**Hand-over note: teaching robot**

I visited a small workshop that builds teaching robots to order, usually one at a time for a college or an evening club. They want a two-wheeled floor robot with a text display and a turning head that measures distance all round. They expect to build about 20 a year.

**What it has to do**
- Drive at 0.25 m/s or more on lino, and cross cable covers 5 mm high.
- Measure to walls 250 mm high, from 15 to 70 cm off the head, with a fresh picture of the full circle at least every 1.5 s.
- Keep the head turning one way for a whole lesson. Their last robots suffered from twisted-off wires and dirty contacts, so nothing in that joint may need cleaning.
- Show at least 70 characters at once.
- Run 3 hours on a charge at 12 V, which their chargers serve, with a budget of 6 W on average.
- Stop every motor with one switch.

**Limits**
- It is stored complete in a box 360 mm long, 250 mm wide and 200 mm high inside.
- 2 kg at most, ready to run.
- Dry classrooms, 10 to 35 °C, some dust.

**How it gets treated**
- Students pick it up by whatever they can reach, the head included, and turn it over to look underneath. Nothing may bend or fall out.
- They should see how it works, so the insides stay in view.
- Teachers repair it with hand tools. Cells, tyres and wheels must come from ordinary shops.

**Money**
- They aim to build one for about EUR 800 in parts and shop time. Each order pays for itself, so there is no budget for tooling.

Processes and suppliers are open.

## Design

**Fitting it in the box**

I start from the 2 kg limit, which is 20 N, or about 10 N on each driven wheel if the third support carries little. At a 5 mm cable cover an 80 mm wheel has a lever of √(40² − 35²) = 19.4 mm, so each wheel needs 10 × 0.0194 = 0.19 N m. It also needs a grip of 19.4/35 = 0.55. A 60 mm wheel would need 0.66, so I take 80 mm. Model-car wheels of that size, with a 12 mm hexagon drive, are sold with the tyre glued on.

The electronics need two boards of about 115 × 206 mm. Side by side along the robot they would make it some 440 mm long, so they are stacked behind the axle and use the full width. A 216 mm chassis with the tyres outside it would be 270 mm wide. The wheels therefore stand in cut-outs, and the width over their studs is 218.4 mm.

The head could go on top of the boards. From its gear's hub to its battery leads it is 136 mm tall, and the display already reaches 81 mm, which makes 217 mm. I stand it over the middle of the axle instead, with its gears down between the two wheel motors. When the robot turns on the spot the head then stays in place, so its readings share one centre.

Ten AA NiMH cells give 12 V and 2 Ah, or 24 Wh against the 18 Wh asked. The pack stands in front of the axle. I estimate that a tenth of the weight then rests on the castor. Moving the 0.3 kg pack from 45 mm in front of the axle to 45 mm behind it would bring that to about a sixth and cost the tyres grip.

**Chassis and wheel drives**

The chassis is 4 mm acrylic, cut by laser. In aluminium the same plate would weigh about 220 g more and use most of my margin under 2 kg. Acrylic flexes, so a bent aluminium channel runs between the wheels and carries both motors and the head's pillars.

Each motor is a 22 mm planetary unit rated at 0.2 N m. At 70 rpm the robot does 0.29 m/s. A bent bracket narrows to a tongue and holds the motor's face inside the rim, so the tyre's middle lies only 7.5 mm from that face. The gearbox bushes then see 10 N × 7.5 mm = 0.075 N m. The wheel hub is turned from 12 mm brass hexagon bar, which gives the drive flats without milling.

The castor is bought. It is 38 mm high and the chassis underside is at 18 mm, so a cranked aluminium strip carries it behind the plate. A white acrylic lip under the nose meets walls before the tyres do.

**A head that never unwinds**

A slip ring would let the head turn for ever, but it has contacts that get dirty. I send the readings between two nested coils, whose formers run 1.5 mm apart, as two tones near 71 kHz. No power crosses. The head carries two 9 V blocks, which give 0.55 Ah / 0.07 A = 7.9 h on paper. The cost is a second kind of battery to look after.

At 100° a second, one rangefinder needs 3.6 s for the circle and two need 1.8 s. Four need 0.9 s, so I fit four infrared units that read from 10 to 80 cm.

Hanging the head on a small gear motor's own shaft would ruin that motor as soon as someone lifts the robot by the head. 20 N sideways at the top of the battery posts acts 69.5 mm above the upper bearing, or 1.39 N m. I give the head its own 5 mm steel shaft in two 625 bearings, 15 mm apart. The shaft sees 1390/12.3 = 113 MPa, where quenched and tempered 42CrMo4 yields above 650, and the bearings 93 and 113 N, against a static rating of about 380 N. The motor stands beside it and drives through 16 and 48 brass teeth. Bringing 0.4 g m² of head up to speed in 0.1 s takes about 0.007 N m, and the drive is rated at 0.12. The driver's current limit protects the gearbox when a hand stops the head, but not when a hand twists it.

**Twenty a year, without tooling**

The tooling rule settles the processes. Flat and bent pieces are laser-cut, with holes near bends drilled afterwards. The turret frame and its two beams are printed in PA12, because the frame's deep pockets would otherwise need a mould or long milling. Its bearing-former seat and motor pilot are then milled in one set-up, which fixes the gears' 16 mm centres. Coil former and spool are turned acetal, since a metal ring right beside the windings would act as a shorted turn. Shaft, hub, bearing spacer and battery posts are turned, and the two gears hobbed. The rangefinders' brackets are 1 mm steel, bent to a C that also holds up a clear disc, so the head's board stays visible. Sawn foam sleeves on the posts grip the 9 V blocks with 0.6 mm of squeeze. The four boards are etched FR4.

A 16 × 2 display shows only 32 characters, so I buy a 20 × 4 module and mount it over the controller board.

**Wires and order of work**

Two ten-way ribbons loop round the boards' front edge from the upper board to the lower. Each motor has a six-way flat cable that also serves its encoder. All three cables leave the channel through a rubber-lined window. A resettable fuse sits in the pack's lead.

The tail goes on first, then channel, motors and pillars. The lower bearing is pressed onto the shaft by its inner ring, and both go into the former by the outer ring. The upper bearing is pressed by both rings at once, so no press force passes through the balls. Frame, spool and head follow, then boards, battery and wheels. For service, a wheel comes off with two nuts, every cable to the motors and the receiver unplugs, and the AA cells charge in place.

**Against the brief**

- **Box:** met. It is 324 mm long with the castor trailing, 218.4 mm wide, and 179 mm high over the battery leads.
- **Mass:** 1.7 kg estimated, to be weighed.
- **Speed:** met at the motors' working speed, 0.29 m/s.
- **Cable covers:** 0.19 N m, against the motors' rated 0.2 and the 0.45 they reach at the drivers' 1 A limit, with 13 mm of ground clearance. Grip is to be tested.
- **Distance and renewal:** met, 10 to 80 cm and 0.9 s. The beams lie 136 to 156 mm above the floor.
- **Endless turning:** met, with no wire or sliding contact in the joint. How long the open gears run in dust without cleaning is to be tested.
- **Characters:** met, 80.
- **Supply:** 12 V met for all but the head. Its 9 V blocks can't be recharged and have no switch, so they drain until unplugged. Whether the workshop takes that is still to be asked; if not, the head needs rechargeable cells and a switch. The 6 W average is to be tested. At 6 W the cells last 4 h on paper, but steady driving at the motors' rated load takes 1.2 A and empties them in 1.7 h, so the 3 hours are to be tested too. Everything but the wheels takes 0.3 A of that, so 6 W leaves them their rated load for about a fifth of the time. Whether a lesson stays within that must be worked out before release.
- **One switch:** met. A toggle switch on the upper board cuts all three motors, while the head's electronics run on from their own batteries. Its lever stands almost 40 mm outside the head's sweep, so a hand can reach it while the head turns.
- **Handling:** missed. The shaft holds on paper, but a strong twist of the head by hand can strip its gearbox. A slipping clutch must join the large gear to the shaft, set by test to carry the drive's 0.12 N m but give way before the gearbox strips. Its spring, its friction faces and the room for them on the shaft have to be worked out. The foam's grip, the hold on the AA cells, the rest of the head, the chassis, the tail, the boards and the display are to be tested.
- **Repair and shop parts:** met for cells, wheels and tyres. The head's bearings are pressed in, and are a job for the workshop. It must keep the turret frame as a spare, with bearings, coil and motor fitted, for teachers to change with hand tools.
- **Insides in view:** partly met. There is no cover. Closed walls would hide the head's motor, so the turret frame has a window of 10 × 16 mm on each side of it. The front one is seen aslant, past the battery pack, and the rear one shows the motor behind its flat cable. The frame's strength with them is to be tested. The upper board hides most of the lower one. Would the workshop accept a lower board that shows only when the upper one is lifted off?
- **10 to 35 °C:** to be tested.
- **Cost:** not costed. Laser-cut, turned and printed pieces and the bought wheels and castor serve it, but parts and shop time have yet to be added up against the EUR 800.

I accept some weak spots. The head looks over anything lower than its beams. It also misreads a wall closer than about 70 mm to the nose, because that is inside the sensors' 10 cm minimum. Tooth play lets the head wander by 0.6°. With so little weight on the castor, a hard stop can drop the nose onto its lip. One more I do not accept: with an alarm alone, a stalled wheel's motor could get hot enough to burn a hand. The controller therefore answers the alarm by switching off that motor's driver, after a delay to be found by test. The model below still lacks the head's clutch, and cannot be released without it.

design.py (build123d, millimetres) builds the pieces and their assembly, and ends with product, the parts list, where each made piece names the folder of its shop programs. Its other words: bodies: what moves as one, the first standing still; joins: how the copies of a body hold; joints: a tree, each at 0 in the pose drawn; couples: gears, screws, belts and cables; rolls: how it runs on the floor; cables: drawn only; order: each copy with the way it comes from, and how far; show: about six seconds of the product at work; along: threaded on before the wire is fixed; yearly: how many are made in a year; spec: the ratings, loads, sizes and flows of such a product; drives: what moves each axis. Part 1 of 3:

FILE: design.py
"""The Bug: a two-wheeled floor robot with a display and a turning head of four rangefinders.

+x is forward, the axle lies on x = 0, and the turret stands over its middle.
"""

import math

from build123d import *


UP = (Align.CENTER, Align.CENTER, Align.MIN)
DOWN = (Align.CENTER, Align.CENTER, Align.MAX)
M2_CLEAR, M2_5_CLEAR, M3_CLEAR, M4_CLEAR = 2.4, 2.7, 3.4, 4.5
BOARD_HOLE = 3.2  # M3 in a circuit board
PCB = 1.6
WASHER = 0.5  # M3
NUT = 2.4  # M3
PITCH = 2.54  # of headers and chips

# Chassis and front lip
PLATE = 4
CHASSIS_Z = 18
DECK = CHASSIS_Z + PLATE
REAR_CENTRE = -51  # centre of the rear arcs of chassis and boards
CHASSIS_R, CHASSIS_HALF = 119, 108
WHEEL_ARCH, WAIST = 48, 60  # the cut-outs: from the axle, and from the middle
NOSE, NOSE_R = 73, 12
LIP_REAR, LIP_FRONT, LIP_HALF, LIP_R = 50, 84, 105, 50
LIP_SCREWS = [(66, -25), (66, 25)]
BEAD_R, BEAD_L, BEAD_Y = 1.5, 62, 4  # of adhesive, along the nose

# Outrigger and castor
RIG_T, RIG_W, RIG_CORNER, RIG_BEND_R, RIG_SLOPE = 2.5, 32, 4, 2.5, 55
RIG_TAIL, RIG_KNEE, RIG_TOE = -229.5, -182.5, -139
RIG_SCREWS = [(-160, 0), (-146, 0)]
CASTOR_X, CASTOR_H, CASTOR_PLATE = -208, 38, 1.2
CASTOR_HOLES = (33.5, 23)
CASTOR_D, CASTOR_W, CASTOR_TRAIL, CASTOR_TURN = 31, 11, 16, -12
CASTOR_SINK = 7.6  # for DIN 963 M4

# Motor channel and wheel drives
SHEET, BEND_R = 2, 2
CHANNEL_HALF, CHANNEL_H, CHANNEL_CORNER = 27, 32, 2
WINDOW = (24, 16, 3)  # in the rear wall, for the motors' cables
RELIEF_Y, RELIEF_H = -30, 26  # the rear wall is cut down under the receiver's solder joints
GROMMET_WALL, GROMMET_LIP = 1, 1.5
TAG_Y, TAG_Z = 21, 45  # earth screw in the front wall
FLOOR = DECK + SHEET
AXLE_Z = 40
MOTOR_FACE = 81  # inside the rim, so that the tyre's middle lies over the motor's shaft
MOTOR_D, MOTOR_GEARS, MOTOR_CAN, MOTOR_ENCODER = 22, 21.7, 28, 5
MOTOR_BOSS, MOTOR_PCD, MOTOR_SHAFT, MOTOR_FLAT, MOTOR_REACH = 12, 17, 4, 3.5, 12
BOSS_HOLE = MOTOR_BOSS + 0.2
BRACKET_W, BRACKET_FOOT, BRACKET_H, BRACKET_CORNER = 46, 48, 29, 6
BRACKET_TONGUE, BRACKET_TAPER = 30, (9, MOTOR_FACE - WAIST)  # it narrows to pass into the rim
BRACKET_HOLES = [(x, y) for y in (31, 43.5) for x in (-19, 19)]  # from the motor's face

# Wheels
TYRE_D, TYRE_W, TYRE_SHOULDER, TYRE_WALL = 2 * AXLE_Z, 27, 6, 2.4
TREAD_BLOCKS, TREAD_DEPTH, TREAD_GROOVE, TREAD_BAND, TREAD_TURN = 15, 1, 1.3, 20, 7
RIM_FACE, RIM_W, RIM_D, RIM_SEAT, RIM_FLANGE, RIM_WALL = 101, 25, 56.5, 52, 1.5, 1.4
SPOKES, SPOKE_DEPTH, SPOKE_TURN = 5, 7, 8
HOOK_Z, HOOK_L = 8.3, 3.2  # at the end of every other notch
RIM_RECESS, RIM_WEB, RIM_SOCKET = 1.5, 4, 5
VENT_D, VENT_Z, VENT_TURN = 2, 14.5, -54
HEX, HEX_PLAY = 12, 0.1  # the 12 mm hexagon drive of model cars
INSERT_D, INSERT_W = 74, 20  # foam ring, squeezed between the beads
HUB_START, HUB_NOSE_D, HUB_NOSE = MOTOR_FACE + 3, 9, 2.5  # the nose runs between the motor's screws
STUD_D, HUB_RELIEF = 4, 1.5
HUB_STUD = 13.7
HUB_SEAT = RIM_FACE - RIM_RECESS - RIM_WEB - HUB_START
HUB_BORE = MOTOR_FACE + MOTOR_REACH - HUB_START  # its flat floor stops on the shaft's end
HUB_SCREW = 5

# Turret frame
PILLAR_H = 30
FRAME_Z = FLOOR + PILLAR_H
FRAME_HALF, FRAME_NEAR, FRAME_FAR, FRAME_WALL = 14.5, -20, 24, 1.6
FRAME_FOOT, FRAME_TOP, FRAME_ROOF = 2.5, 88, 3
BEAM_X, BEAM_W, BEAM_H, BEAM_HOLES, BEAM_PITCH, BEAM_HOLE = 19.5, 9.6, 7.8, 8, 8, 4.8
BEAM_L = BEAM_HOLES * BEAM_PITCH
BEAM_Z = FRAME_Z + FRAME_FOOT
PILLARS = [(x, y * (BEAM_L - BEAM_PITCH) / 2) for x in (-BEAM_X, BEAM_X) for y in (-1, 1)]
NOTCH, NOTCH_Z = 6, 70  # the corner that takes the coil's socket
SOCKET_AT, SOCKET_TALL = (-FRAME_HALF + NOTCH / 2, FRAME_NEAR + NOTCH / 2, 80), 8

# Turret drive
MODULE, PINION_TEETH, GEAR_TEETH, TOOTH_SHIFT, BACKLASH = 0.5, 16, 48, 0.3, 0.06
CENTRES = MODULE * (PINION_TEETH + GEAR_TEETH) / 2
TEETH_Z, TEETH_W = 50, 3.5
PINION_HUB_D, PINION_HUB, PINION_SCREW = 7, 4, -1.3
GEAR_HUB_D, GEAR_HUB, GEAR_SCREW = 14, 7, -3.5
N20_FACE, N20_DECK, N20_POCKET, N20_SCREWS, N20_SCREW_HOLE = 57.5, 1.6, 2.5, 9, 1.8
N20_BOSS, N20_SHAFT, N20_FLAT, N20_REACH = 4, 3, 2.5, 10
N20_SIZE, N20_GEARS, N20_CAN, N20_BOARD, N20_BACK = (12, 10), 9, 15, 26, 32
N20_LEAD_X, N20_SLOT = -10, (3, 8)  # where its flat cable comes down through the deck
N20_WINDOW = (10, 16, 2)  # in each side of the frame, over the beams
PINION_BORE = TEETH_Z + TEETH_W - (N20_FACE - N20_REACH)  # its flat floor stops on the shaft's end
SHAFT_D, SHAFT_EASED, SHAFT_FLAT, SHAFT_FLAT_L, SHAFT_COLLAR, SHAFT_TOP = 5, 4.97, 4.5, 5, 7, 128.5  # eased under gear and hub
BEARING_D, BEARING_W, BEARING_Z, BEARING_SPAN = 16, 5, 84, 15  # 625
BEARING_TOP = BEARING_Z + BEARING_SPAN + BEARING_W
CLIP_GROOVE, CLIP_SLOT = 16.8, 1.1  # DIN 472, 16 x 1
FORMER_D, FORMER_CORE, FORMER_SPIGOT, FORMER_LIP, FORMER_CHEEK = 47, 42, 21, 13, 1.5
FORMER_FOOT, FORMER_Z, FORMER_TOP = 82, 93, 106.5
FORMER_SCREWS = [(-10, 11), (10, -11)]
FORMER_RESTS = [(10, 11), (-5, -14.5)]
FORMER_SINK, FORMER_SINK_D = 3, 6.5  # counterbores
FORMER_SEATED = FORMER_SPIGOT - 0.04  # in a seat H7, which is bored in one set-up with the motor's pilot hole and so fixes the gears' centres
SPACER_D = BEARING_D - 0.1
TAIL_AT, TAIL_HOLE = (-12.2, -18), 1.2  # the fixed coil's ends pass here
INDEX_R, MAGNET_D, MAGNET_H, MAGNET_SEAT, MAGNET_WAY = 32, 4, 1.5, 3.9, 4.5
REED_D, REED_L = 4, 16  # upright, in line with the magnet, so that it closes once a turn
REED_Z = FRAME_TOP - REED_L

# Spool and head
HEAD_TURN = 19
SPOOL_Z, SPOOL_FLANGE, SPOOL_FLANGE_D, SPOOL_TOP, SPOOL_WEB = 89.4, 2.5, 78, 113.4, 3
SPOOL_BARREL, SPOOL_BORE, SPOOL_EDGE, WINDING_D = 54, 50, 0.8, 57.5
HEAD_D = 80
HEAD_HUB_D, HEAD_HUB_FLANGE, HEAD_HUB_T, HEAD_HUB_NOSE, HEAD_HUB_PCD = 12, 28, 3.4, 7, 22
HEAD_HUB_SPIGOT, HEAD_HUB_TOP, HEAD_HUB_SCREW = HEAD_HUB_D - 0.06, 129, 125  # the key passes over the board's parts
COIL_TAILS = [(-2.1, 28), (2.1, 28)]
SPACER, SPACER_OUTSIDE, SPACER_SINK = 4, 6, 1
SPACER_SEAT = SPACER_OUTSIDE + 0.2
HEAD_NUT_HOLE, HEAD_NUT_SHANK = 4.2, 1.5
HEAD_BOARD_Z = SPOOL_TOP - SPACER_SINK + SPACER
HEAD_BOARD_TOP = HEAD_BOARD_Z + PCB
HEAD_SCREW_R = 35
CAGE_H, LEAF = 20, 0.4  # from board to disc; the strip of a clip nut
STAY_T, STAY_W, STAY_LEG, STAY_R = 1, 9, 11, 1  # sensor brackets
STAY_H = CAGE_H - LEAF
STAY_OUT = HEAD_D / 2 + STAY_T
STAY_SCREW = HEAD_SCREW_R - STAY_OUT
STAY_HOLE = 9.5
STAY_WAY, CLINCH_HOLE = 6.4, 4.2  # the way for the head screw and its driver; the hole for an M3 clinch nut
TONGUE_AT, TONGUE_W, TONGUE_L, TONGUE_R, TONGUE_HOLE = 28, 2.5, 3, 0.5, 3  # it enters the board, and sets the rangefinder's aim
DISC_Z = HEAD_BOARD_TOP + CAGE_H
DISC_TOP = DISC_Z + PLATE
SENSOR_EARS = 37
SENSOR_Z = HEAD_BOARD_TOP + STAY_HOLE + SENSOR_EARS / 2
SENSOR_ANGLES = (-45, 45, 135, 225)
POST_D, POST_H = 5, 29
SLEEVE_D, SLEEVE_H, SLEEVE_SQUEEZE = 8, POST_H - 0.5, 0.6  # foam, which grips the batteries
BLOCK_W, BLOCK_D, BLOCK_CASE, BLOCK_H, BLOCK_TOTAL = 26.5, 17.5, 46.2, 48.5, 51.7  # 9 V battery 6LR61
POST_OFF = SLEEVE_D / 2 - SLEEVE_SQUEEZE
POSTS = [(i * x, j * y) for x, y in ((BLOCK_D + POST_OFF, 8), (BLOCK_D / 2, BLOCK_TOTAL / 2 + POST_OFF)) for i in (-1, 1) for j in (-1, 1)]

# Board stack and display
BOARD_R, BOARD_HALF, BOARD_FRONT = 116.5, 103, -52
LOW_STANDOFF, HIGH_STANDOFF = 10, 20
DRIVE_Z = DECK + LOW_STANDOFF
DRIVE_TOP = DRIVE_Z + PCB
MAIN_Z = DRIVE_TOP + WASHER + HIGH_STANDOFF
MAIN_TOP = MAIN_Z + PCB
STACKS = [(-56, -99), (-56, 0), (-56, 99), (-142.5, -65), (-142.5, 65)]
LCD_X, LCD_Y, LCD_Z = -124.5, 2, 71.6  # middle of its board's upper face
LCD_SIZE, LCD_HOLES, LCD_BEZEL, LCD_VIEW = (60, 98), (55, 93), (39.5, 96.8, 9.4), (25.2, 76.5)
LCD_PINS, LCD_PIN_ONE = 16, 39
LCD_POSTS = [(LCD_X + i * LCD_HOLES[0] / 2, LCD_Y + j * LCD_HOLES[1] / 2) for i in (-1, 1) for j in (-1, 1)]
LCD_ROW = (LCD_X + LCD_HOLES[0] / 2, LCD_Y + LCD_PIN_ONE - (LCD_PINS - 1) * PITCH / 2)
SOCKET_H, LONG_PIN = 8.5, 8.1
CHOKE_AT, CHOKE_D, CHOKE_H = (-94, 67), 22, 14.5
SWITCH_AT, SWITCH_SIZE = (-75, 60), (7, 13, 9)  # the stop, well outside the turning head
REGULATORS = [(-82.5, 88), (-67.5, 88)]
TAB_HOLE, TAB_BACK, TAB_T = 19.5, 3.15, 1.3  # TO-220, from the board and from its row of legs
SINK_W, SINK_H, SINK_T, SINK_HOLE, SINK_SLOT = 10.5, 28, 1.5, 12.5, (7.5, 3)

# Receiver board
RX_STANDOFF = 30
RX_Z = FLOOR + SHEET + RX_STANDOFF
RX_TOP = RX_Z + PCB
RX_X, RX_Y = (-39.5, 24.5), (-66, -33)
RIGHT_FOOT = [(x, y - MOTOR_FACE) for x, y in BRACKET_HOLES]
LEFT_FOOT = [(-x, -y) for x, y in RIGHT_FOOT]
RX_POSTS = [RIGHT_FOOT[0], RIGHT_FOOT[3]]
AERIAL_AT, AERIAL_L, AERIAL_LEAN = (22, -58), 54, 5

# Battery and buzzer
HOLDER_X, HOLDER_SIZE, HOLDER_END = 45.3, (30, 76.5, 58), 2
CELL_D, CELL_L, CELL_BAY = 14.3, 50.3, 14.6  # AA, IEC 60086
CELL_ROW, CELL_STEP, CELL_SPRING, CELL_STUD = 7.8, 14.8, 3.2, 0.5
CELLS = [(i * CELL_ROW, j * CELL_STEP, i * (-1) ** j > 0) for j in (-2, 2, -1, 1, 0) for i in (-1, 1)]  # x, y, plus end up
EYELETS = [(CELL_ROW, -CELL_STEP), (CELL_ROW, CELL_STEP), (-CELL_ROW, 2 * CELL_STEP)]
EYELET_D, EYELET_SINK = 3.6, 0.8
SNAP_AT = (HOLDER_X - CELL_ROW, -1.5 * CELL_STEP, DECK + HOLDER_SIZE[2])
TIE_Y, TIE_X, TIE_W, TIE_T = (-CELL_STEP / 2, CELL_STEP / 2), (28.8, 67), 2.5, 1
FUSE_AT, FUSE_TURN, FUSE_SIZE = (39.7, 28, 86), 20, (6, 26, 3.4)  # its sleeve on the battery's lead
BUZZER_AT, BUZZER_SIZE, BUZZER_EARS, BUZZER_EAR_T = (62, -56), (15.5, 23, 14.5), 28, 2
BUZZER_SCREW = (BUZZER_AT[0], BUZZER_AT[1] + BUZZER_EARS / 2)

# Connectors: x, y and turn on their board. Unturned, a row runs along x with its latch toward -y.
KK_BASE, KK_TOP, PH_TOP, PH_PITCH = 3.2, 16, 8, 2
RIBBON_T, RIBBON_SLOT, RIBBON_CURL, RIBBON_BOW = PITCH / 2, 13.7, 6, 21.5
SPARE_HEADERS = [(-109.5, -93.5, 0), (-99, -98.5, 0), (-89, -98.5, 0)]
LINK_HEADER = (-58.5, -16, 90)
ALARM_HEADER, FEED_HEADER, BATTERY_HEADER = (-147.5, -53, 90), (-147.5, 57, 90), (-57, 88, 90)
RIBBON_HEADERS = [(-58.3, -73, 90), (-58.3, 26, 90)]
BUZZER_PADS = (-61, -43, 90)
MOTOR_HEADERS = [(-58.5, 61, 90), (-58.5, 45, 90), (-58.5, -24, 90)]  # right, left and turret
INDEX_HEADER = (-58.5, -11, 90)
ALARM_PADS, FEED_PADS, EARTH_PAD = (-147, -52, 90), (-147, 52, 90), (-56, 8, 0)
PAD_PITCH = 4.2
RX_LINK_HEADER, RX_COIL_HEADER = (3, -38.3, 0), (-16.5, -58.5, 0)
SENSOR_HEADERS = [(32, -7, 90), (32, 7, 90), (-32, 7, -90), (-32, -7, -90)]
HEAD_POWER_HEADER = (12.5, -30, 90)


def polar(r, angle):
    return r * math.cos(math.radians(angle)), r * math.sin(math.radians(angle))


def half_section(points):
    """A turned outline from (radius, z) corners, to revolve about z."""
    with BuildSketch(Plane.XZ) as section:
        with BuildLine():
            Polyline(*points, close=True)
        make_face()
    return section.sketch


def strip_section(plane, points, thickness, radius):
    """The side view of a bent strip, from the corners of its middle line."""
    with BuildSketch(plane) as section:
        with BuildLine():
            FilletPolyline(*points, radius=radius + thickness / 2)
        trace(line_width=thickness)
    return section.sketch


# ---------------------------------------------------------------- plates and brackets


def make_chassis():
    with BuildPart() as chassis:
        with BuildSketch() as plan:
            with Locations((REAR_CENTRE, 0)):
                Circle(CHASSIS_R)
            with Locations((-WHEEL_ARCH, 0)):
                Rectangle(2 * CHASSIS_R, 2 * CHASSIS_HALF, align=(Align.MAX, Align.CENTER), mode=Mode.INTERSECT)
                Rectangle(NOSE + WHEEL_ARCH, 2 * WAIST, align=(Align.MIN, Align.CENTER))
            fillet(plan.vertices().group_by(Axis.X)[-1], NOSE_R)
            fillet(plan.vertices().filter_by_position(Axis.X, -WHEEL_ARCH - 1, -WHEEL_ARCH + 1), 2)
            with Locations(*STACKS, *RIGHT_FOOT, *LEFT_FOOT, *LIP_SCREWS, *[(x, y) for x in TIE_X for y in TIE_Y]):
                Circle(M3_CLEAR / 2, mode=Mode.SUBTRACT)
            with Locations(*PILLARS, *RIG_SCREWS):
                Circle(M4_CLEAR / 2, mode=Mode.SUBTRACT)
            with Locations(BUZZER_SCREW):
                Circle(M2_CLEAR / 2, mode=Mode.SUBTRACT)
        extrude(amount=PLATE)
    return chassis.part


def make_front_lip():
    """Tapped M3 and M2, so that no screw stands out below it."""
    with BuildPart() as lip:
        with BuildSketch() as plan:
            with Locations((LIP_FRONT, 0)):
                RectangleRounded(3 * LIP_R, 2 * LIP_HALF, LIP_R, align=(Align.MAX, Align.CENTER))
            with Locations((LIP_REAR, 0)):
                Rectangle(LIP_R, 3 * LIP_HALF, align=(Align.MIN, Align.CENTER), mode=Mode.INTERSECT)
            fillet(plan.vertices().group_by(Axis.X)[0], 2)
            with Locations(*[(TIE_X[1], y) for y in TIE_Y]):
                Circle(M3_CLEAR / 2, mode=Mode.SUBTRACT)
        extrude(amount=PLATE)
        with Locations(*LIP_SCREWS):
            Hole(1.5)
        with Locations(BUZZER_SCREW):
            Hole(1)
    return lip.part


def make_lip_bead():
    with BuildPart() as bead:
        with BuildSketch():
            SlotOverall(BEAD_L, 2 * BEAD_R, rotation=90)
        extrude(amount=BEAD_R)
        fillet(bead.faces().sort_by(Axis.Z)[-1].edges(), 0.8 * BEAD_R)
    return bead.part


RIG_RISE = CASTOR_H - DECK
RIG_HEEL = RIG_KNEE + RIG_RISE / math.tan(math.radians(RIG_SLOPE))
CASTOR_SCREWS = [(CASTOR_X + i * CASTOR_HOLES[0] / 2, j * CASTOR_HOLES[1] / 2) for i in (-1, 1) for j in (-1, 1)]


def make_outrigger():
    low, high = RIG_T / 2, RIG_RISE + RIG_T / 2
    side = strip_section(Plane.XZ, [(RIG_TAIL, high), (RIG_KNEE, high), (RIG_HEEL, low), (RIG_TOE, low)], RIG_T, RIG_BEND_R)
    with BuildPart() as rig:
        extrude(side, amount=RIG_W / 2, both=True)
        ends = rig.edges().filter_by(Axis.Z).group_by(Axis.X)
        fillet(ends[0] + ends[-1], RIG_CORNER)
        with Locations(*[(x, y, RIG_RISE + RIG_T) for x, y in CASTOR_SCREWS]):
            CounterSinkHole(M4_CLEAR / 2, CASTOR_SINK / 2, counter_sink_angle=90)
        with Locations(*[(x, y, RIG_T) for x, y in RIG_SCREWS]):
            Hole(M4_CLEAR / 2)
    return rig.part


def make_motor_channel():
    wall = CHANNEL_HALF - SHEET / 2
    side = strip_section(Plane.XZ, [(-wall, CHANNEL_H), (-wall, SHEET / 2), (wall, SHEET / 2), (wall, CHANNEL_H)], SHEET, BEND_R)
    with BuildPart() as channel:
        extrude(side, amount=WAIST, both=True)
        with Locations((0, RELIEF_Y, RELIEF_H)):
            Box(CHANNEL_HALF, WAIST, CHANNEL_H, align=(Align.MAX, Align.MAX, Align.MIN), mode=Mode.SUBTRACT)
        fillet(channel.edges().filter_by(Axis.X).filter_by_position(Axis.Z, RELIEF_H - 1, CHANNEL_H + 1), CHANNEL_CORNER)
        with BuildSketch(Plane.YZ):
            with Locations((0, AXLE_Z - DECK)):
                RectangleRounded(*WINDOW)
        extrude(amount=-CHANNEL_HALF, mode=Mode.SUBTRACT)
        with Locations(Location((CHANNEL_HALF, TAG_Y, TAG_Z - DECK), (0, 90, 0))):
            Hole(M3_CLEAR / 2, SHEET)
        with Locations(*RIGHT_FOOT, *LEFT_FOOT):
            Hole(M3_CLEAR / 2, SHEET)
        with Locations(*PILLARS):
            Hole(M4_CLEAR / 2, SHEET)
    return channel.part


MOTOR_SCREWS = [polar(MOTOR_PCD / 2, a) for a in (45, 135, 225, 315)]


def bracket_plan(end):
    """The motor bracket from above: its foot, the taper, and the tongue as far as y = end."""
    half = [(BRACKET_TONGUE / 2, end), (BRACKET_TONGUE / 2, BRACKET_TAPER[0]), (BRACKET_W / 2, BRACKET_TAPER[1]), (BRACKET_W / 2, BRACKET_FOOT)]
    with BuildSketch() as plan:
        Polygon(*half, *[(-x, y) for x, y in half[::-1]], align=None)
    return plan.sketch


def make_motor_bracket():
    side = strip_section(Plane.YZ, [(-SHEET / 2, BRACKET_H), (-SHEET / 2, SHEET / 2), (BRACKET_FOOT, SHEET / 2)], SHEET, BEND_R)
    with BuildPart() as bracket:
        extrude(side, amount=BRACKET_W / 2, both=True)
        extrude(bracket_plan(-SHEET), amount=BRACKET_H, mode=Mode.INTERSECT)
        fillet(bracket.edges().filter_by(Axis.Y).group_by(Axis.Z)[-1], BRACKET_CORNER)
        with Locations(*BRACKET_HOLES):
            Hole(M3_CLEAR / 2, SHEET)
        with Locations(Location((0, 0, AXLE_Z - FLOOR), (90, 0, 0))):
            Hole(BOSS_HOLE / 2, SHEET)
            with Locations(*MOTOR_SCREWS):
                Hole(M2_5_CLEAR / 2, SHEET)
    return bracket.part


def make_heat_sink():
    with BuildPart() as sink:
        with BuildSketch():
            with Locations((0, SINK_H / 2 - SINK_HOLE)):
                RectangleRounded(SINK_W, SINK_H, 1)
            Circle(BOARD_HOLE / 2, mode=Mode.SUBTRACT)
            with Locations((0, SINK_H - SINK_HOLE - 4)):
                SlotOverall(*SINK_SLOT, mode=Mode.SUBTRACT)
        extrude(amount=SINK_T)
    return sink.part


# ---------------------------------------------------------------- wheels: z is the axle, pointing outward


def make_wheel_hub():
    """From hexagon bar. The stud is M4, with a relief at its root; the set screw's hole, on the flat toward +y, is M3."""
    stud, root, tip, nose, flats, corners = STUD_D / 2, STUD_D / 2 - 0.5, HUB_SEAT + HUB_STUD, HUB_NOSE_D / 2, HEX / 2, HEX / 2 + 1
    section = half_section([
        (0, 0), (nose - 0.3, 0), (nose, 0.3), (nose, HUB_NOSE), (corners, HUB_NOSE), (corners, HUB_SEAT - 1.2), (flats - 0.2, HUB_SEAT), (root, HUB_SEAT),
        (root, HUB_SEAT + HUB_RELIEF), (stud, HUB_SEAT + HUB_RELIEF), (stud, tip - 0.5), (root, tip), (0, tip)])
    with BuildPart() as hub:
        revolve(section, Axis.Z)
        with BuildSketch():
            RegularPolygon(flats, 6, major_radius=False)
        extrude(amount=tip, mode=Mode.INTERSECT)
        with Locations(Rot(180, 0, 0)):
            CounterSinkHole(MOTOR_SHAFT / 2, MOTOR_SHAFT / 2 + 0.3, HUB_BORE, 90)
        with Locations(Location((0, 0, HUB_SCREW), (-90, 0, 0))):
            Cylinder(1.5, HEX, align=UP, mode=Mode.SUBTRACT)
    return hub.part


def make_rim():
    seat, flange, inside = RIM_SEAT / 2, RIM_D / 2, RIM_SEAT / 2 - RIM_WALL
    boss = RIM_RECESS + RIM_WEB + RIM_SOCKET
    section = half_section([
        (0, 0), (flange - 2.2, 0), (flange - 1.8, -0.4), (flange - 1.4, 0), (flange - 0.4, 0), (flange, -0.4), (flange, -RIM_FLANGE), (seat, -RIM_FLANGE),
        (seat, RIM_FLANGE - RIM_W), (flange, RIM_FLANGE - RIM_W), (flange, -RIM_W), (inside, -RIM_W), (inside, -SPOKE_DEPTH),
        (8.8, -SPOKE_DEPTH), (8.8, -boss), (0, -boss)])
    with BuildSketch() as window:
        with Locations((23.5, 0)):
            Ellipse(14.5, 11.7)
        Circle(inside - 0.2, mode=Mode.INTERSECT)
        fillet(window.vertices(), 3)
    with BuildPart() as rim:
        revolve(section, Axis.Z)
        with BuildSketch():
            with PolarLocations(0, SPOKES, 180 / SPOKES):
                add(window.sketch)
        extrude(amount=-SPOKE_DEPTH, mode=Mode.SUBTRACT)
        CounterBoreHole(M4_CLEAR / 2, 5.75, RIM_RECESS)
        with BuildSketch(Plane.XY.offset(-boss)):
            RegularPolygon((HEX + HEX_PLAY) / 2, 6, major_radius=False)
        extrude(amount=RIM_SOCKET, mode=Mode.SUBTRACT)
        with PolarLocations(10, SPOKES):
            Hole(0.7, 0.6)  # a dimple at the root of each spoke
        with PolarLocations(seat, 1, VENT_TURN):
            with Locations(Location((0, 0, -VENT_Z), (0, 90, 0))):
                Hole(VENT_D / 2, 2 * RIM_WALL)  # the tyre breathes through it
    return rim.part


def tyre_section(depth=0.0):
    """The tyre's outline, so far under its tread and flanks; the beads lie between the rim's flanges. Inside, its corners are bevelled."""
    bead, flank, heel = RIM_W / 2 - RIM_FLANGE - depth, TYRE_W / 2 - depth, RIM_D / 2 + 0.2 + depth / 2
    side = [(RIM_SEAT / 2, bead), (heel, bead), (heel + 2.5, flank), (TYRE_D / 2 - depth, flank)]
    with BuildSketch(Plane.XZ) as section:
        with BuildLine():
            Polyline(*side, *[(r, -z) for r, z in side[::-1]], close=True)
        make_face()
        shoulders = section.vertices().group_by(Axis.X)[-1]
        if depth > TREAD_DEPTH:
            chamfer(shoulders, (TYRE_SHOULDER - depth) * 0.7)
        else:
            fillet(shoulders, TYRE_SHOULDER - depth)
    return section.sketch


def make_tyre():
    step = 360 / TREAD_BLOCKS
    run = TYRE_D * math.sin(math.radians(step))
    slant = math.degrees(math.atan2(TREAD_BAND, run))
    with BuildPart() as tyre:
        revolve(tyre_section(), Axis.Z)
        for way in (-1, 1):
            with PolarLocations(TYRE_D / 2 - 2, TREAD_BLOCKS, TREAD_TURN):  # grooves that cross into diamonds
                with Locations(Rot(way * slant, 0, 0)):
                    Box(8, math.hypot(run, TREAD_BAND) - 1, TREAD_GROOVE, mode=Mode.SUBTRACT)
            with PolarLocations(TYRE_D / 2 - 2, 2 * TREAD_BLOCKS, TREAD_TURN):  # notches over the shoulder
                with Locations(Location((0, 0.8, way * (TYRE_W / 2 - 1.5)), (-way * 20, 0, 0))):
                    Box(9, TREAD_GROOVE - 0.3, 8, mode=Mode.SUBTRACT)
            with PolarLocations(TYRE_D / 2 - 2, TREAD_BLOCKS, TREAD_TURN + step / 2):  # hooks
                with Locations((0, 0.8 + TREAD_GROOVE / 2 - HOOK_L / 2, way * HOOK_Z)):
                    Box(8, HOOK_L, TREAD_GROOVE, mode=Mode.SUBTRACT)
        revolve(tyre_section(TREAD_DEPTH), Axis.Z)  # the carcass, which is the floor of every groove
        revolve(tyre_section(TYRE_WALL), Axis.Z, mode=Mode.SUBTRACT)
    return tyre.part


def make_tyre_insert():
    with BuildPart() as insert:
        Cylinder(INSERT_D / 2, INSERT_W)
        Hole(RIM_SEAT / 2)
    return insert.part


# ---------------------------------------------------------------- turret: each piece stands on its own z = 0


def make_turret_frame():
    high, length, middle = FRAME_TOP - FRAME_Z, FRAME_FAR - FRAME_NEAR, (FRAME_FAR + FRAME_NEAR) / 2
    deck, seat = N20_FACE - FRAME_Z, FORMER_Z - FRAME_Z
    with BuildPart() as frame:
        with BuildSketch():
            with Locations((0, middle)):
                Rectangle(2 * FRAME_HALF, length)
        extrude(amount=high)
        with BuildSketch():
            with GridLocations(2 * BEAM_X, 0, 2, 1):
                RectangleRounded(2 * (BEAM_X - FRAME_HALF) + 0.6, BEAM_L + 1, 1)
            with Locations(*PILLARS):
                Circle(M4_CLEAR / 2, mode=Mode.SUBTRACT)
        extrude(amount=FRAME_FOOT)
        # the room for shaft and motor, open below
        with BuildSketch():
            with Locations((0, FRAME_NEAR + NOTCH + 1)):
                Rectangle(2 * (FRAME_HALF - FRAME_WALL), length - NOTCH - 1 - FRAME_WALL, align=(Align.CENTER, Align.MIN))
        extrude(amount=high - FRAME_ROOF, mode=Mode.SUBTRACT)
        with Locations((0, FRAME_NEAR + FRAME_WALL, 0)):
            Box(2 * (FRAME_HALF - FRAME_WALL), NOTCH, NOTCH_Z - FRAME_Z - FRAME_WALL, align=(Align.CENTER, Align.MIN, Align.MIN), mode=Mode.SUBTRACT)
        # the motor's deck, and four posts for the coil former
        with Locations((0, FRAME_FAR, deck - N20_DECK)):
            Box(2 * FRAME_HALF, FRAME_FAR - CENTRES + 8, N20_DECK + N20_POCKET, align=(Align.CENTER, Align.MAX, Align.MIN))
        with Locations(*[(x, y, seat) for x, y in FORMER_SCREWS]):
            Cylinder(4, seat - high + FRAME_ROOF, align=DOWN)
            Hole(2, 8)  # for brass inserts
        with Locations(*[(x, y, seat) for x, y in FORMER_RESTS]):
            Cylinder(2.5, seat - high, align=DOWN)
        with Locations((0, 0, high - FRAME_ROOF)):
            Cylinder(FORMER_SPIGOT / 2, seat, align=UP, mode=Mode.SUBTRACT)
            with Locations((0, CENTRES - 1, 0)):
                Box(N20_SIZE[0] + 0.6, N20_SIZE[1] + 2.6, seat, align=UP, mode=Mode.SUBTRACT)
        with Locations((0, CENTRES, deck)):
            Box(N20_SIZE[0] + 0.6, N20_SIZE[1] + 0.6, N20_POCKET, align=UP, mode=Mode.SUBTRACT)
            Hole(N20_BOSS / 2, 2 * N20_DECK)
            with GridLocations(N20_SCREWS, 0, 2, 1):
                Hole(N20_SCREW_HOLE / 2, 2 * N20_DECK)
            with Locations((N20_LEAD_X, 0)):
                Box(*N20_SLOT, 4 * N20_POCKET, mode=Mode.SUBTRACT)
        # a window in each side, which shows the motor's can
        with BuildSketch(Plane.YZ):
            with Locations((CENTRES, N20_FACE + N20_GEARS + N20_CAN / 2 - FRAME_Z)):
                RectangleRounded(*N20_WINDOW)
        extrude(amount=FRAME_HALF + 1, both=True, mode=Mode.SUBTRACT)
        # the reed switch's lug, with a way down for its leads
        with Locations((0, FRAME_FAR, high)):
            Box(2 * REED_D, INDEX_R - FRAME_FAR + REED_D, REED_L + FRAME_WALL, align=(Align.CENTER, Align.MIN, Align.MAX))
        with Locations((0, INDEX_R, high)):
            CounterBoreHole(REED_D / 2 - 0.6, REED_D / 2 + 0.1, REED_L, 2 * REED_L - 10)
        # two grooves in the near face, the notch for the coil's socket, and a rib beside it
        with Locations((-5.7, FRAME_NEAR, high), (5.7, FRAME_NEAR, high)):
            Box(3.2, 6, high - 17.5, align=DOWN, mode=Mode.SUBTRACT)
        with Locations((SOCKET_AT[0], SOCKET_AT[1], NOTCH_Z - FRAME_Z)):
            Box(NOTCH, NOTCH, high, align=UP, mode=Mode.SUBTRACT)
        with Locations((-FRAME_HALF, FRAME_NEAR, NOTCH_Z - FRAME_Z)):
            Box(1.5, NOTCH, 3.5, align=(Align.MAX, Align.MIN, Align.MAX))
    return frame.part


def make_beam():
    with BuildPart() as beam:
        Box(BEAM_W, BEAM_L, BEAM_H, align=UP)
        chamfer(beam.edges(), 0.3)
        with Locations((0, 0, BEAM_H)):
            with GridLocations(0, BEAM_PITCH, 1, BEAM_HOLES - 2):
                CounterBoreHole(BEAM_HOLE / 2, 3.1, 0.8)
            with GridLocations(0, BEAM_L - BEAM_PITCH, 1, 2):
                Hole(M4_CLEAR / 2)  # plain under the washers
    return beam.part


def make_coil_former():
    """Carries the fixed coil outside, and both bearings of the turret in one bore."""
    z = lambda height: height - FORMER_FOOT
    bore, core, rim, spigot = BEARING_D / 2, FORMER_CORE / 2, FORMER_D / 2, FORMER_SEATED / 2
    section = half_section([
        (FORMER_LIP / 2, 0), (spigot - 0.5, 0), (spigot, 0.5), (spigot, z(FORMER_Z)), (rim, z(FORMER_Z)), (rim, z(FORMER_Z + FORMER_CHEEK)),
        (core, z(FORMER_Z + FORMER_CHEEK)), (core, z(FORMER_TOP - FORMER_CHEEK)), (rim, z(FORMER_TOP - FORMER_CHEEK)), (rim, z(FORMER_TOP)),
        (bore + 0.3, z(FORMER_TOP)), (bore, z(FORMER_TOP - 0.3)), (bore, z(BEARING_TOP + CLIP_SLOT)), (CLIP_GROOVE / 2, z(BEARING_TOP + CLIP_SLOT)),
        (CLIP_GROOVE / 2, z(BEARING_TOP)), (bore, z(BEARING_TOP)), (bore, z(BEARING_Z)), (FORMER_LIP / 2, z(BEARING_Z))])
    with BuildPart() as former:
        revolve(section, Axis.Z)
        with Locations(*[(x, y, z(FORMER_TOP)) for x, y in FORMER_SCREWS]):
            CounterBoreHole(M3_CLEAR / 2, FORMER_SINK_D / 2, FORMER_SINK)
        with Locations((*TAIL_AT, z(FORMER_Z))):
            Hole(TAIL_HOLE / 2, FORMER_CHEEK)
    return former.part


def make_bearing_spacer():
    with BuildPart() as spacer:
        Cylinder(SPACER_D / 2, BEARING_SPAN - BEARING_W, align=UP)
        Hole(FORMER_LIP / 2)
    return spacer.part


SHAFT_Z = TEETH_Z - GEAR_HUB
SHAFT_L = SHAFT_TOP - SHAFT_Z
SHAFT_FLATS = (GEAR_HUB + GEAR_SCREW, HEAD_HUB_SCREW - SHAFT_Z)
SHAFT_COLLAR_AT, SHAFT_SEAT_END = (TEETH_W + GEAR_HUB, BEARING_Z - SHAFT_Z), BEARING_TOP - SHAFT_Z


def make_turret_shaft():
    (low, high), seat, eased, collar = SHAFT_COLLAR_AT, SHAFT_D / 2, SHAFT_EASED / 2, SHAFT_COLLAR / 2
    section = half_section([
        (0, 0), (eased - 0.4, 0), (eased, 0.4), (eased, low), (collar, low), (collar, high), (seat, high), (seat, SHAFT_SEAT_END), (eased, SHAFT_SEAT_END),
        (eased, SHAFT_L - 0.4), (eased - 0.4, SHAFT_L), (0, SHAFT_L)])
    with BuildPart() as shaft:
        revolve(section, Axis.Z)
        with Locations(*[(SHAFT_FLAT, 0, z) for z in SHAFT_FLATS]):
            Box(SHAFT_D, SHAFT_D, SHAFT_FLAT_L, mode=Mode.SUBTRACT)
    return shaft.part


def tip_radius(teeth, shift):
    return MODULE * (teeth / 2 + 1 + shift)


def tooth_outline(teeth, shift):
    """Involute teeth of 20 degrees, one of them on +x."""
    pressure = math.radians(20)
    pitch_r, tip = MODULE * teeth / 2, tip_radius(teeth, shift)
    base, root = pitch_r * math.cos(pressure), tip - 2.25 * MODULE
    involute = lambda a: math.tan(a) - a
    thick = MODULE * (math.pi / 2 + 2 * shift * math.tan(pressure)) - BACKLASH
    half = lambda r: math.degrees(thick / 2 / pitch_r + involute(pressure) - involute(math.acos(min(base / r, 1))))
    start = max(base, root + 0.05)
    radii = (start, (start + tip) / 2, tip)
    with BuildSketch() as outline:
        with BuildLine():
            for k in range(teeth):
                turn, after = 360 * k / teeth, 360 * (k + 1) / teeth
                rise, fall = [polar(r, turn - half(r)) for r in radii], [polar(r, turn + half(r)) for r in radii[::-1]]
                ThreePointArc(*rise)
                Line(rise[-1], fall[0])
                ThreePointArc(*fall)
                Polyline(fall[-1], polar(root, turn + half(start)), polar(root, after - half(start)), polar(start, after - half(start)))
        make_face()
    return outline.sketch


def make_pinion():
    """Its hub hangs below the teeth, with an M2 set screw."""
    with BuildPart() as pinion:
        extrude(tooth_outline(PINION_TEETH, TOOTH_SHIFT), amount=TEETH_W, dir=(0, 0, 1))
        Cylinder(PINION_HUB_D / 2, PINION_HUB, align=DOWN)
        with Locations((0, 0, TEETH_W)):
            CounterSinkHole(N20_SHAFT / 2, N20_SHAFT / 2 + 0.3, PINION_BORE, 90)
        with Locations(Location((0, 0, PINION_SCREW), (0, 90, 0))):
            Cylinder(1, PINION_HUB_D, align=UP, mode=Mode.SUBTRACT)
    return pinion.part


def make_turret_gear():
    """It stops on the shaft's collar; its hub hangs below the teeth, with an M3 set screw."""
    with BuildPart() as gear:
        extrude(tooth_outline(GEAR_TEETH, -TOOTH_SHIFT), amount=TEETH_W, dir=(0, 0, 1))
        Cylinder(GEAR_HUB_D / 2, GEAR_HUB, align=DOWN)
        Hole(SHAFT_D / 2)
        with Locations(Location((0, 0, GEAR_SCREW), (0, 90, 0))):
            Cylinder(1.5, GEAR_HUB_D, align=UP, mode=Mode.SUBTRACT)
    return gear.part


HEAD_HUB_SEAT = SPOOL_TOP - SPOOL_WEB - BEARING_TOP
HEAD_HUB_HOLES = [polar(HEAD_HUB_PCD / 2, a) for a in (60, 180, 300)]


def make_turret_hub():
    """Its nose stands on the upper bearing's inner ring, and the spool on its flange. All holes are M3."""
    top, under, r = HEAD_HUB_TOP - BEARING_TOP, HEAD_HUB_SEAT - HEAD_HUB_T, HEAD_HUB_SPIGOT / 2
    section = half_section([
        (SHAFT_D / 2, 0), (HEAD_HUB_NOSE / 2, 0), (HEAD_HUB_NOSE / 2, under), (HEAD_HUB_FLANGE / 2, under), (HEAD_HUB_FLANGE / 2, HEAD_HUB_SEAT),
        (r, HEAD_HUB_SEAT), (r, top - 0.5), (r - 0.5, top), (SHAFT_D / 2, top)])
    with BuildPart() as hub:
        revolve(section, Axis.Z)
        with Locations(*HEAD_HUB_HOLES):
            Hole(1.5)
        with Locations(Location((0, 0, HEAD_HUB_SCREW - BEARING_TOP), (0, 90, 0))):
            Cylinder(1.5, HEAD_HUB_D, align=UP, mode=Mode.SUBTRACT)
    return hub.part


SPOOL_H = SPOOL_TOP - SPOOL_Z
MAGNET_FLOOR = SPOOL_FLANGE - MAGNET_H
HEAD_SCREWS = [polar(HEAD_SCREW_R, a) for a in SENSOR_ANGLES]
TONGUES = [polar(TONGUE_AT, a) for a in SENSOR_ANGLES]
SPOOL_SINK = 6.8  # for ISO 10642 M3


def make_spool():
    web = SPOOL_H - SPOOL_WEB
    section = half_section([
        (SPOOL_BORE / 2, 0), (SPOOL_FLANGE_D / 2, 0), (SPOOL_FLANGE_D / 2, SPOOL_FLANGE), (SPOOL_BARREL / 2, SPOOL_FLANGE), (SPOOL_BARREL / 2, web),
        (HEAD_D / 2, web), (HEAD_D / 2, SPOOL_H), (HEAD_HUB_D / 2, SPOOL_H), (HEAD_HUB_D / 2, web), (SPOOL_BORE / 2, web)])
    with BuildPart() as spool:
        revolve(section, Axis.Z)
        fillet(spool.edges().filter_by(GeomType.CIRCLE).filter_by(lambda e: e.radius > SPOOL_FLANGE_D / 2 - 1), SPOOL_EDGE)
        with Locations(*[(x, y, SPOOL_H) for x, y in HEAD_HUB_HOLES]):
            CounterSinkHole(M3_CLEAR / 2, SPOOL_SINK / 2, SPOOL_WEB, 90)
        with Locations(*[(x, y, SPOOL_H) for x, y in HEAD_SCREWS]):
            CounterBoreHole(HEAD_NUT_HOLE / 2, SPACER_SEAT / 2, SPACER_SINK, SPOOL_WEB)
        with Locations(*[(x, y, SPOOL_H) for x, y in COIL_TAILS]):
            Hole(TAIL_HOLE / 2, SPOOL_WEB)
        with Locations((0, INDEX_R, SPOOL_H)):  # the magnet passes the upper flange, and is pressed onto a floor in the lower
            Hole(MAGNET_WAY / 2, SPOOL_WEB)
            Hole(MAGNET_SEAT / 2, SPOOL_H - MAGNET_FLOOR)
    return spool.part


def make_sensor_bracket():
    """A C that holds the disc over the board; a rangefinder is screwed to its back, which lies on x = 0."""
    low, high, tongue = STAY_T / 2, STAY_H - STAY_T / 2, TONGUE_AT - STAY_OUT
    side = strip_section(Plane.XZ, [(-STAY_LEG, low), (-low, low), (-low, high), (-STAY_LEG, high)], STAY_T, STAY_R)
    hook = strip_section(Plane.XZ, [(-STAY_LEG, low), (tongue, low), (tongue, -TONGUE_L)], STAY_T, TONGUE_R)
    with BuildPart() as bracket:
        extrude(side, amount=STAY_W / 2, both=True)
        extrude(hook, amount=TONGUE_W / 2, both=True)
        with Locations((STAY_SCREW, 0, STAY_H)):
            CounterBoreHole(BOARD_HOLE / 2, STAY_WAY / 2, STAY_T)
        with Locations(Location((0, 0, STAY_HOLE), (0, 90, 0))):
            Hole(CLINCH_HOLE / 2)
    return bracket.part


def make_sensor_disc():
    with BuildPart() as disc:
        Cylinder(HEAD_D / 2, PLATE, align=UP)
        with Locations(*HEAD_SCREWS):
            Hole(M3_CLEAR / 2)
        with Locations(*POSTS):
            Hole(1.5)  # M3
    return disc.part


def make_post():
    with BuildPart() as post:
        Cylinder(POST_D / 2, POST_H, align=UP)
        Hole(BOARD_HOLE / 2)
    return post.part


def make_post_sleeve():
    with BuildPart() as sleeve:
        Cylinder(SLEEVE_D / 2, SLEEVE_H, align=UP)
        Hole(POST_D / 2)
    return sleeve.part


# ---------------------------------------------------------------- circuit boards, bare


def stack_outline():
    with BuildSketch() as outline:
        with Locations((REAR_CENTRE, 0)):
            Circle(BOARD_R)
        with Locations((BOARD_FRONT, 0)):
            Rectangle(2 * BOARD_R, 2 * BOARD_HALF, align=(Align.MAX, Align.CENTER), mode=Mode.INTERSECT)
    return outline.sketch


def make_drive_board():
    with BuildPart() as board:
        extrude(stack_outline(), amount=PCB)
        with Locations(*STACKS):
            Hole(BOARD_HOLE / 2)
    return board.part


def make_controller_board():
    with BuildPart() as board:
        extrude(stack_outline(), amount=PCB)
        with Locations(*STACKS, *LCD_POSTS):
            Hole(BOARD_HOLE / 2)
    return board.part


def make_receiver_board():
    with BuildPart() as board:
        with Locations((RX_X[0], RX_Y[0])):
            Box(RX_X[1] - RX_X[0], RX_Y[1] - RX_Y[0], PCB, align=Align.MIN)
        with Locations(*RX_POSTS):
            Hole(BOARD_HOLE / 2)
    return board.part


def make_turret_board():
    with BuildPart() as board:
        Cylinder(HEAD_D / 2, PCB, align=UP)
        Hole(HEAD_HUB_D / 2 + 0.5)
        with Locations(*HEAD_SCREWS):
            Hole(BOARD_HOLE / 2)
        with Locations(*TONGUES):
            Hole(TONGUE_HOLE / 2)
    return board.part


# ---------------------------------------------------------------- bought units


def make_wheel_gearbox():
    with BuildPart() as box:
        Cylinder(MOTOR_D / 2, MOTOR_GEARS, align=DOWN)
        chamfer(box.edges(), 0.4)
        Cylinder(MOTOR_BOSS / 2, SHEET, align=UP)
        with Locations(*MOTOR_SCREWS):
            Hole(1.25, 4.5)
        Hole(MOTOR_SHAFT / 2 + 0.03, 4.1)
    return box.part


def make_wheel_motor():
    """The can, with the encoder under its cap; its six-way cable leaves the cap's end, toward -x of the middle."""
    end = -MOTOR_GEARS - MOTOR_CAN
    with BuildPart() as motor:
        with Locations((0, 0, -MOTOR_GEARS)):
            Cylinder(MOTOR_D / 2 - 0.05, MOTOR_CAN, align=DOWN)
        fillet(motor.edges().group_by(Axis.Z)[0], 0.7)
        with Locations((0, 0, end)):
            Cylinder(MOTOR_D / 2 - 1, MOTOR_ENCODER, align=DOWN)
            with Locations((-9, 0, 0)):
                Box(10, 14, MOTOR_ENCODER, align=DOWN)
    return motor.part


def make_wheel_shaft():
    with BuildPart() as shaft:
        with Locations((0, 0, -4)):
            Cylinder(MOTOR_SHAFT / 2, MOTOR_REACH + 4, align=UP)
        chamfer(shaft.edges().group_by(Axis.Z)[-1], 0.5)
        with Locations((MOTOR_FLAT, 0, MOTOR_REACH)):
            Box(MOTOR_SHAFT, MOTOR_SHAFT, 8, align=DOWN, mode=Mode.SUBTRACT)
    return shaft.part


def make_turret_motor():
    wide, thick = N20_SIZE
    with BuildPart() as motor:
        Box(wide, thick, 1.5, align=DOWN)  # front plate
        with Locations((0, 0, 1 - N20_GEARS)):
            Box(wide, thick, 1, align=DOWN)
        with Locations((wide / 2 - 1.1, 1.1 - thick / 2, -0.5), (1.1 - wide / 2, thick / 2 - 1.1, -0.5)):
            Cylinder(1, N20_GEARS - 1, align=DOWN)  # posts between the plates
        with Locations((-1.8, -1.8, 0.8 - N20_GEARS)):
            Cylinder(2.9, 3.2, align=UP)  # a middle gear
        Cylinder(N20_BOSS / 2 - 0.015, 0.8, align=UP)
        Hole(N20_SHAFT / 2 + 0.03, 2)
        with GridLocations(N20_SCREWS, 0, 2, 1):
            Hole(0.8, 2)
        with BuildSketch(Plane.XY.offset(-N20_GEARS)):
            Circle(wide / 2)
            Rectangle(wide + 1, thick, mode=Mode.INTERSECT)
        extrude(amount=-N20_CAN)
        with Locations((0, 0, -N20_GEARS - N20_CAN)):
            Cylinder(2.5, 1, align=DOWN)  # rear bearing
            with GridLocations(8, 0, 2, 1):
                Box(0.4, 1.8, 3, align=DOWN)  # terminals
        with Locations((0, 0, -N20_BOARD)):
            Box(wide, thick, 1, align=DOWN)  # the encoder's board
            Cylinder(0.5, N20_BACK - N20_BOARD, align=DOWN)
        with Locations((0, 0, -N20_BACK)):
            Cylinder(3.8, 3, align=UP)  # its magnet
    return motor.part


def make_turret_motor_shaft():
    with BuildPart() as shaft:
        with Locations((0, 0, -4.5)):
            Cylinder(N20_SHAFT / 2, N20_REACH + 4.5, align=UP)
            Cylinder(3.3, 2.8, align=UP)  # the gearbox's last wheel
        chamfer(shaft.edges().group_by(Axis.Z)[-1], 0.4)
        with Locations((N20_FLAT, 0, 1)):
            Box(N20_SHAFT, N20_SHAFT, N20_REACH, align=UP, mode=Mode.SUBTRACT)
    return shaft.part


def make_ring(bore, outside, high):
    """Washers, spacers, bearing rings and the fixed winding."""
    with BuildPart() as ring:
        Cylinder(outside / 2, high, align=UP)
        Hole(bore / 2)
    return ring.part


def make_insert():
    with BuildPart() as insert:
        Cylinder(2, 4, align=DOWN)
        Hole(1.5)
    return insert.part


def make_circlip():
    outer = CLIP_GROOVE / 2
    with BuildPart() as clip:
        with BuildSketch():
            Circle(outer)
            with Locations((0, -0.4)):
                Circle(outer - 1.6, mode=Mode.SUBTRACT)
            with Locations((-3.6, -5.4), (3.6, -5.4)):
                Circle(1.8)  # lugs
                Circle(0.85, mode=Mode.SUBTRACT)
            Rectangle(4.2, 2 * outer, align=(Align.CENTER, Align.MAX), mode=Mode.SUBTRACT)
        extrude(amount=1)
    return clip.part

def make_spool_winding():
    high, turns = SPOOL_H - SPOOL_WEB - SPOOL_FLANGE, 26
    step, r = high / turns, WINDING_D / 2 - 0.03
    with BuildPart() as winding:
        with BuildSketch(Plane.XZ):
            with BuildLine():
                Polyline((r, high), (SPOOL_BARREL / 2, high), (SPOOL_BARREL / 2, 0), (r, 0))
                for k in range(turns):
                    ThreePointArc((r, k * step), (WINDING_D / 2, (k + 0.5) * step), (r, (k + 1) * step))
            make_face()
        revolve(axis=Axis.Z)
    return winding.part


def make_rod(d, length):
    """The magnet, the reed switch and the aerial."""
    with BuildPart() as rod:
        Cylinder(d / 2, length, align=UP)
        chamfer(rod.edges(), 0.15)
    return rod.part


def make_coil_socket():
    """For a 2 mm plug, which comes down its z; the fixed coil's ends are soldered to its two pins."""
    with BuildPart() as socket:
        Box(NOTCH, SOCKET_TALL, NOTCH, align=UP)
        chamfer(socket.edges().filter_by(Axis.Y), 0.3)
        with Locations((0, 0, 1.5)):
            Box(2 * PH_PITCH + 0.8, 3.4, NOTCH, align=UP, mode=Mode.SUBTRACT)
            with GridLocations(PH_PITCH, 0, 2, 1):
                Cylinder(0.3, 3.5, align=UP)
    return socket.part


def make_castor_plate():
    """The castor's plate and fork share their origin: the swivel's axis, on the floor."""
    under = CASTOR_H - CASTOR_PLATE
    with BuildPart() as plate:
        with BuildSketch(Plane.XY.offset(under)):
            RectangleRounded(CASTOR_HOLES[0] + 8, CASTOR_HOLES[1] + 8, 4)
            with GridLocations(*CASTOR_HOLES, 2, 2):
                Circle(M4_CLEAR / 2, mode=Mode.SUBTRACT)
        extrude(amount=CASTOR_PLATE)
        with Locations((0, 0, under)):
            Cylinder(11, 2, align=DOWN)  # ball race
            Cylinder(2.5, 5.6, align=DOWN)  # kingpin
        with Locations((0, 0, under - 5.6)):
            Cylinder(4.5, 0.8, align=DOWN)
    return plate.part


def make_castor_fork():
    crown, axle, inside = CASTOR_H - CASTOR_PLATE - 2.05, CASTOR_D / 2, CASTOR_W / 2 + 1.5
    with BuildPart() as fork:
        with BuildSketch(Plane.XZ) as cheek:
            with BuildLine():
                Polyline((-10, crown - 2.6), (-CASTOR_TRAIL - 5, crown - 7), (-CASTOR_TRAIL - 5, axle - 9), (-3, axle + 4), (10, crown - 6), (10, crown - 2.6), close=True)
            make_face()
            fillet(cheek.vertices().sort_by(Axis.Y)[0], 4.8)
        extrude(amount=inside + 1, both=True)
        with Locations((0, 0, crown - 3.5)):
            Box(60, 2 * inside, CASTOR_D, align=DOWN, mode=Mode.SUBTRACT)
        with Locations((0, 0, crown)):
            Cylinder(12.5, 3.5, align=DOWN)
            Hole(2.55)
        with Locations(Location((-CASTOR_TRAIL, 0, axle), (90, 0, 0))):
            Cylinder(2, 2 * inside)  # the axle, a hollow rivet
            with Locations((0, 0, inside + 1.2), (0, 0, -inside - 1.2)):
                Cylinder(3, 0.8)
            Hole(1.4)
    return fork.part


def make_castor_wheel():
    with BuildPart() as wheel:
        Cylinder(CASTOR_D / 2, CASTOR_W)
        fillet(wheel.edges(), 2)
        Cylinder(4.5, CASTOR_W + 2.7)
        Hole(2.05)
    return wheel.part


def make_display_board():
    with BuildPart() as board:
        Box(*LCD_SIZE, PCB, align=DOWN)
        with GridLocations(*LCD_HOLES, 2, 2):
            Hole(BOARD_HOLE / 2)
        with Locations((LCD_ROW[0] - LCD_X, LCD_ROW[1] - LCD_Y)):
            with GridLocations(0, PITCH, 1, LCD_PINS):
                Hole(0.5)
        with Locations((0, -20, -PCB), (0, 20, -PCB)):
            Cylinder(7, 1.2, align=DOWN)  # its chips, under drops of epoxy
    return board.part


def make_display_bezel():
    wide, long, high = LCD_BEZEL
    with BuildPart() as bezel:
        Box(wide, long, high, align=UP)
        fillet(bezel.edges().group_by(Axis.Z)[-1], 0.5)
        Box(wide - 1.2, long - 1.2, high - 0.8, align=UP, mode=Mode.SUBTRACT)
        with BuildSketch(Plane.XY.offset(high)):
            RectangleRounded(*LCD_VIEW, 0.6)
        extrude(amount=-1, mode=Mode.SUBTRACT)
        with BuildSketch(Plane.XY.offset(high)):
            with GridLocations(wide - 4.5, 0, 2, 1):
                SlotOverall(long - 9, 1, rotation=90)  # stiffening beads
        extrude(amount=-0.4, mode=Mode.SUBTRACT)
        with Locations((0, 0, high - 2.6)):
            with GridLocations(0, long, 1, 2):
                Box(12, 0.6, 2.6, mode=Mode.SUBTRACT)  # a dent in each end
    return bezel.part


def make_display_screen():
    with BuildPart() as screen:
        Box(LCD_BEZEL[0] - 1.2, LCD_BEZEL[1] - 1.2, LCD_BEZEL[2] - 0.8, align=UP)
    return screen.part


def make_display_pins():
    """Its long posts reach 4.8 into the socket, whose top is z = 0; their tails are soldered on top of the display's board."""
    gap = LCD_Z - PCB - MAIN_TOP - SOCKET_H
    with BuildPart() as strip:
        with Locations((0, 0, gap)):
            Box(PITCH, LCD_PINS * PITCH, PITCH, align=DOWN)
        with GridLocations(0, PITCH, 1, LCD_PINS):
            with Locations((0, 0, gap - PITCH - LONG_PIN)):
                Cylinder(0.45, LONG_PIN + PITCH + PCB + 1, align=UP)
    return strip.part


def make_display_socket():
    with BuildPart() as socket:
        Box(PITCH, LCD_PINS * PITCH + 0.4, SOCKET_H, align=UP)
        with Locations((0, 0, SOCKET_H)):
            with GridLocations(0, PITCH, 1, LCD_PINS):
                Hole(0.45, 6.5)
    return socket.part


SENSOR_BACK, SENSOR_TAB = (1.5, 11, 27.5), 10.1  # the well in its back that its board lies in, and the width of the board's tab


def make_rangefinder():
    """Sharp GP2D12 on end: its back on x = 0, looking along +x, its plug toward +y."""
    long, base, deep = 29.5, 6.3, 13.5
    with BuildPart() as case:
        Box(base, 13, long, align=(Align.MIN, Align.CENTER, Align.CENTER))
        Box(deep - 2, 8.4, long, align=(Align.MIN, Align.CENTER, Align.CENTER))
        with Locations((0, 0, 6.1)):
            Box(deep, 7.2, 16.3, align=(Align.MIN, Align.CENTER, Align.CENTER))  # the receiver's hood
        with Locations((0, 0, -10.3)):
            Box(deep, 7.2, 7.5, align=(Align.MIN, Align.CENTER, Align.CENTER))  # the emitter's hood
        with BuildSketch(Plane.YZ.offset(deep)):
            with Locations((0, 6.1)):
                Rectangle(5.8, 14.7)
            with Locations((0, -10.3)):
                Circle(2.9)
        extrude(amount=-1.8, mode=Mode.SUBTRACT)
        with Locations(*[Location((deep - 1.8, 0, z), (0, 90, 0)) for z in (9.8, -10.3)]):
            Cone(2.6, 1.4, 1, align=UP)  # lenses
        with BuildSketch(Plane.YZ):
            SlotCenterToCenter(SENSOR_EARS, 7.5, rotation=90)
            with GridLocations(0, SENSOR_EARS, 1, 2):
                Circle(BOARD_HOLE / 2, mode=Mode.SUBTRACT)
        extrude(amount=1.5)
        Box(*SENSOR_BACK, align=(Align.MIN, Align.CENTER, Align.CENTER), mode=Mode.SUBTRACT)
        Box(SENSOR_BACK[0], 13, SENSOR_TAB, align=(Align.MIN, Align.MIN, Align.CENTER), mode=Mode.SUBTRACT)
    return case.part


def make_rangefinder_board():
    well, wide, long = SENSOR_BACK
    back = Plane.YZ.offset(well - 1)
    with BuildPart() as board:
        with BuildSketch(back):
            Rectangle(wide, long)
            Rectangle(12.5, SENSOR_TAB, align=(Align.MIN, Align.CENTER))
        extrude(amount=1)
        with BuildSketch(back):  # solder joints
            with Locations((0, 8), (0, -8)):
                with GridLocations(6, 1.8, 2, 6):
                    Circle(0.6)
            with Locations((9.5, 0)):
                with GridLocations(0, PH_PITCH, 1, 3):
                    Circle(0.7)
        extrude(amount=-0.4, taper=30)
    return board.part


SENSOR_PLUG = (3.9, 14.7)  # where the wires leave it


def make_rangefinder_plug():
    with BuildPart() as plug:
        with Locations((1.5, 6.5, 0)):
            Box(4.8, 6.4, 9.9, align=(Align.MIN, Align.MIN, Align.CENTER))
        with Locations((*SENSOR_PLUG, 0)):
            Box(4, 2, 7.8, align=(Align.CENTER, Align.MAX, Align.CENTER))
        chamfer(plug.edges().group_by(Axis.Y)[-1], 0.4)
    return plug.part


def make_turret_battery():
    with BuildPart() as battery:
        Box(BLOCK_D, BLOCK_W, BLOCK_CASE, align=UP)
        fillet(battery.edges().filter_by(Axis.Z), 2.2)
        with Locations((0, -6.35, BLOCK_CASE), (0, 6.35, BLOCK_CASE)):
            Cylinder(2.9, BLOCK_H - BLOCK_CASE, align=UP)
    return battery.part


def make_snap_clip():
    high = BLOCK_TOTAL - BLOCK_CASE
    with BuildPart() as clip:
        with BuildSketch():
            RectangleRounded(14, BLOCK_W - 0.5, 6.5)
        extrude(amount=high)
        fillet(clip.faces().sort_by(Axis.Z)[-1].edges(), 2.2)
        with GridLocations(0, 12.7, 1, 2):
            Hole(2.9, BLOCK_H - BLOCK_CASE)
        with Locations(Location((0, BLOCK_W / 2 - 3.5, high / 2), (-90, 0, 0))):
            Cone(2.6, 1.7, 4.5, align=UP)  # the leads leave here
    return clip.part


def way_in(x, y):
    """The side, in degrees, from which a cell goes in: a corner cell aslant, past the end wall."""
    return math.degrees(math.atan2(-y / 8 if abs(y) > CELL_STEP else 0, x))
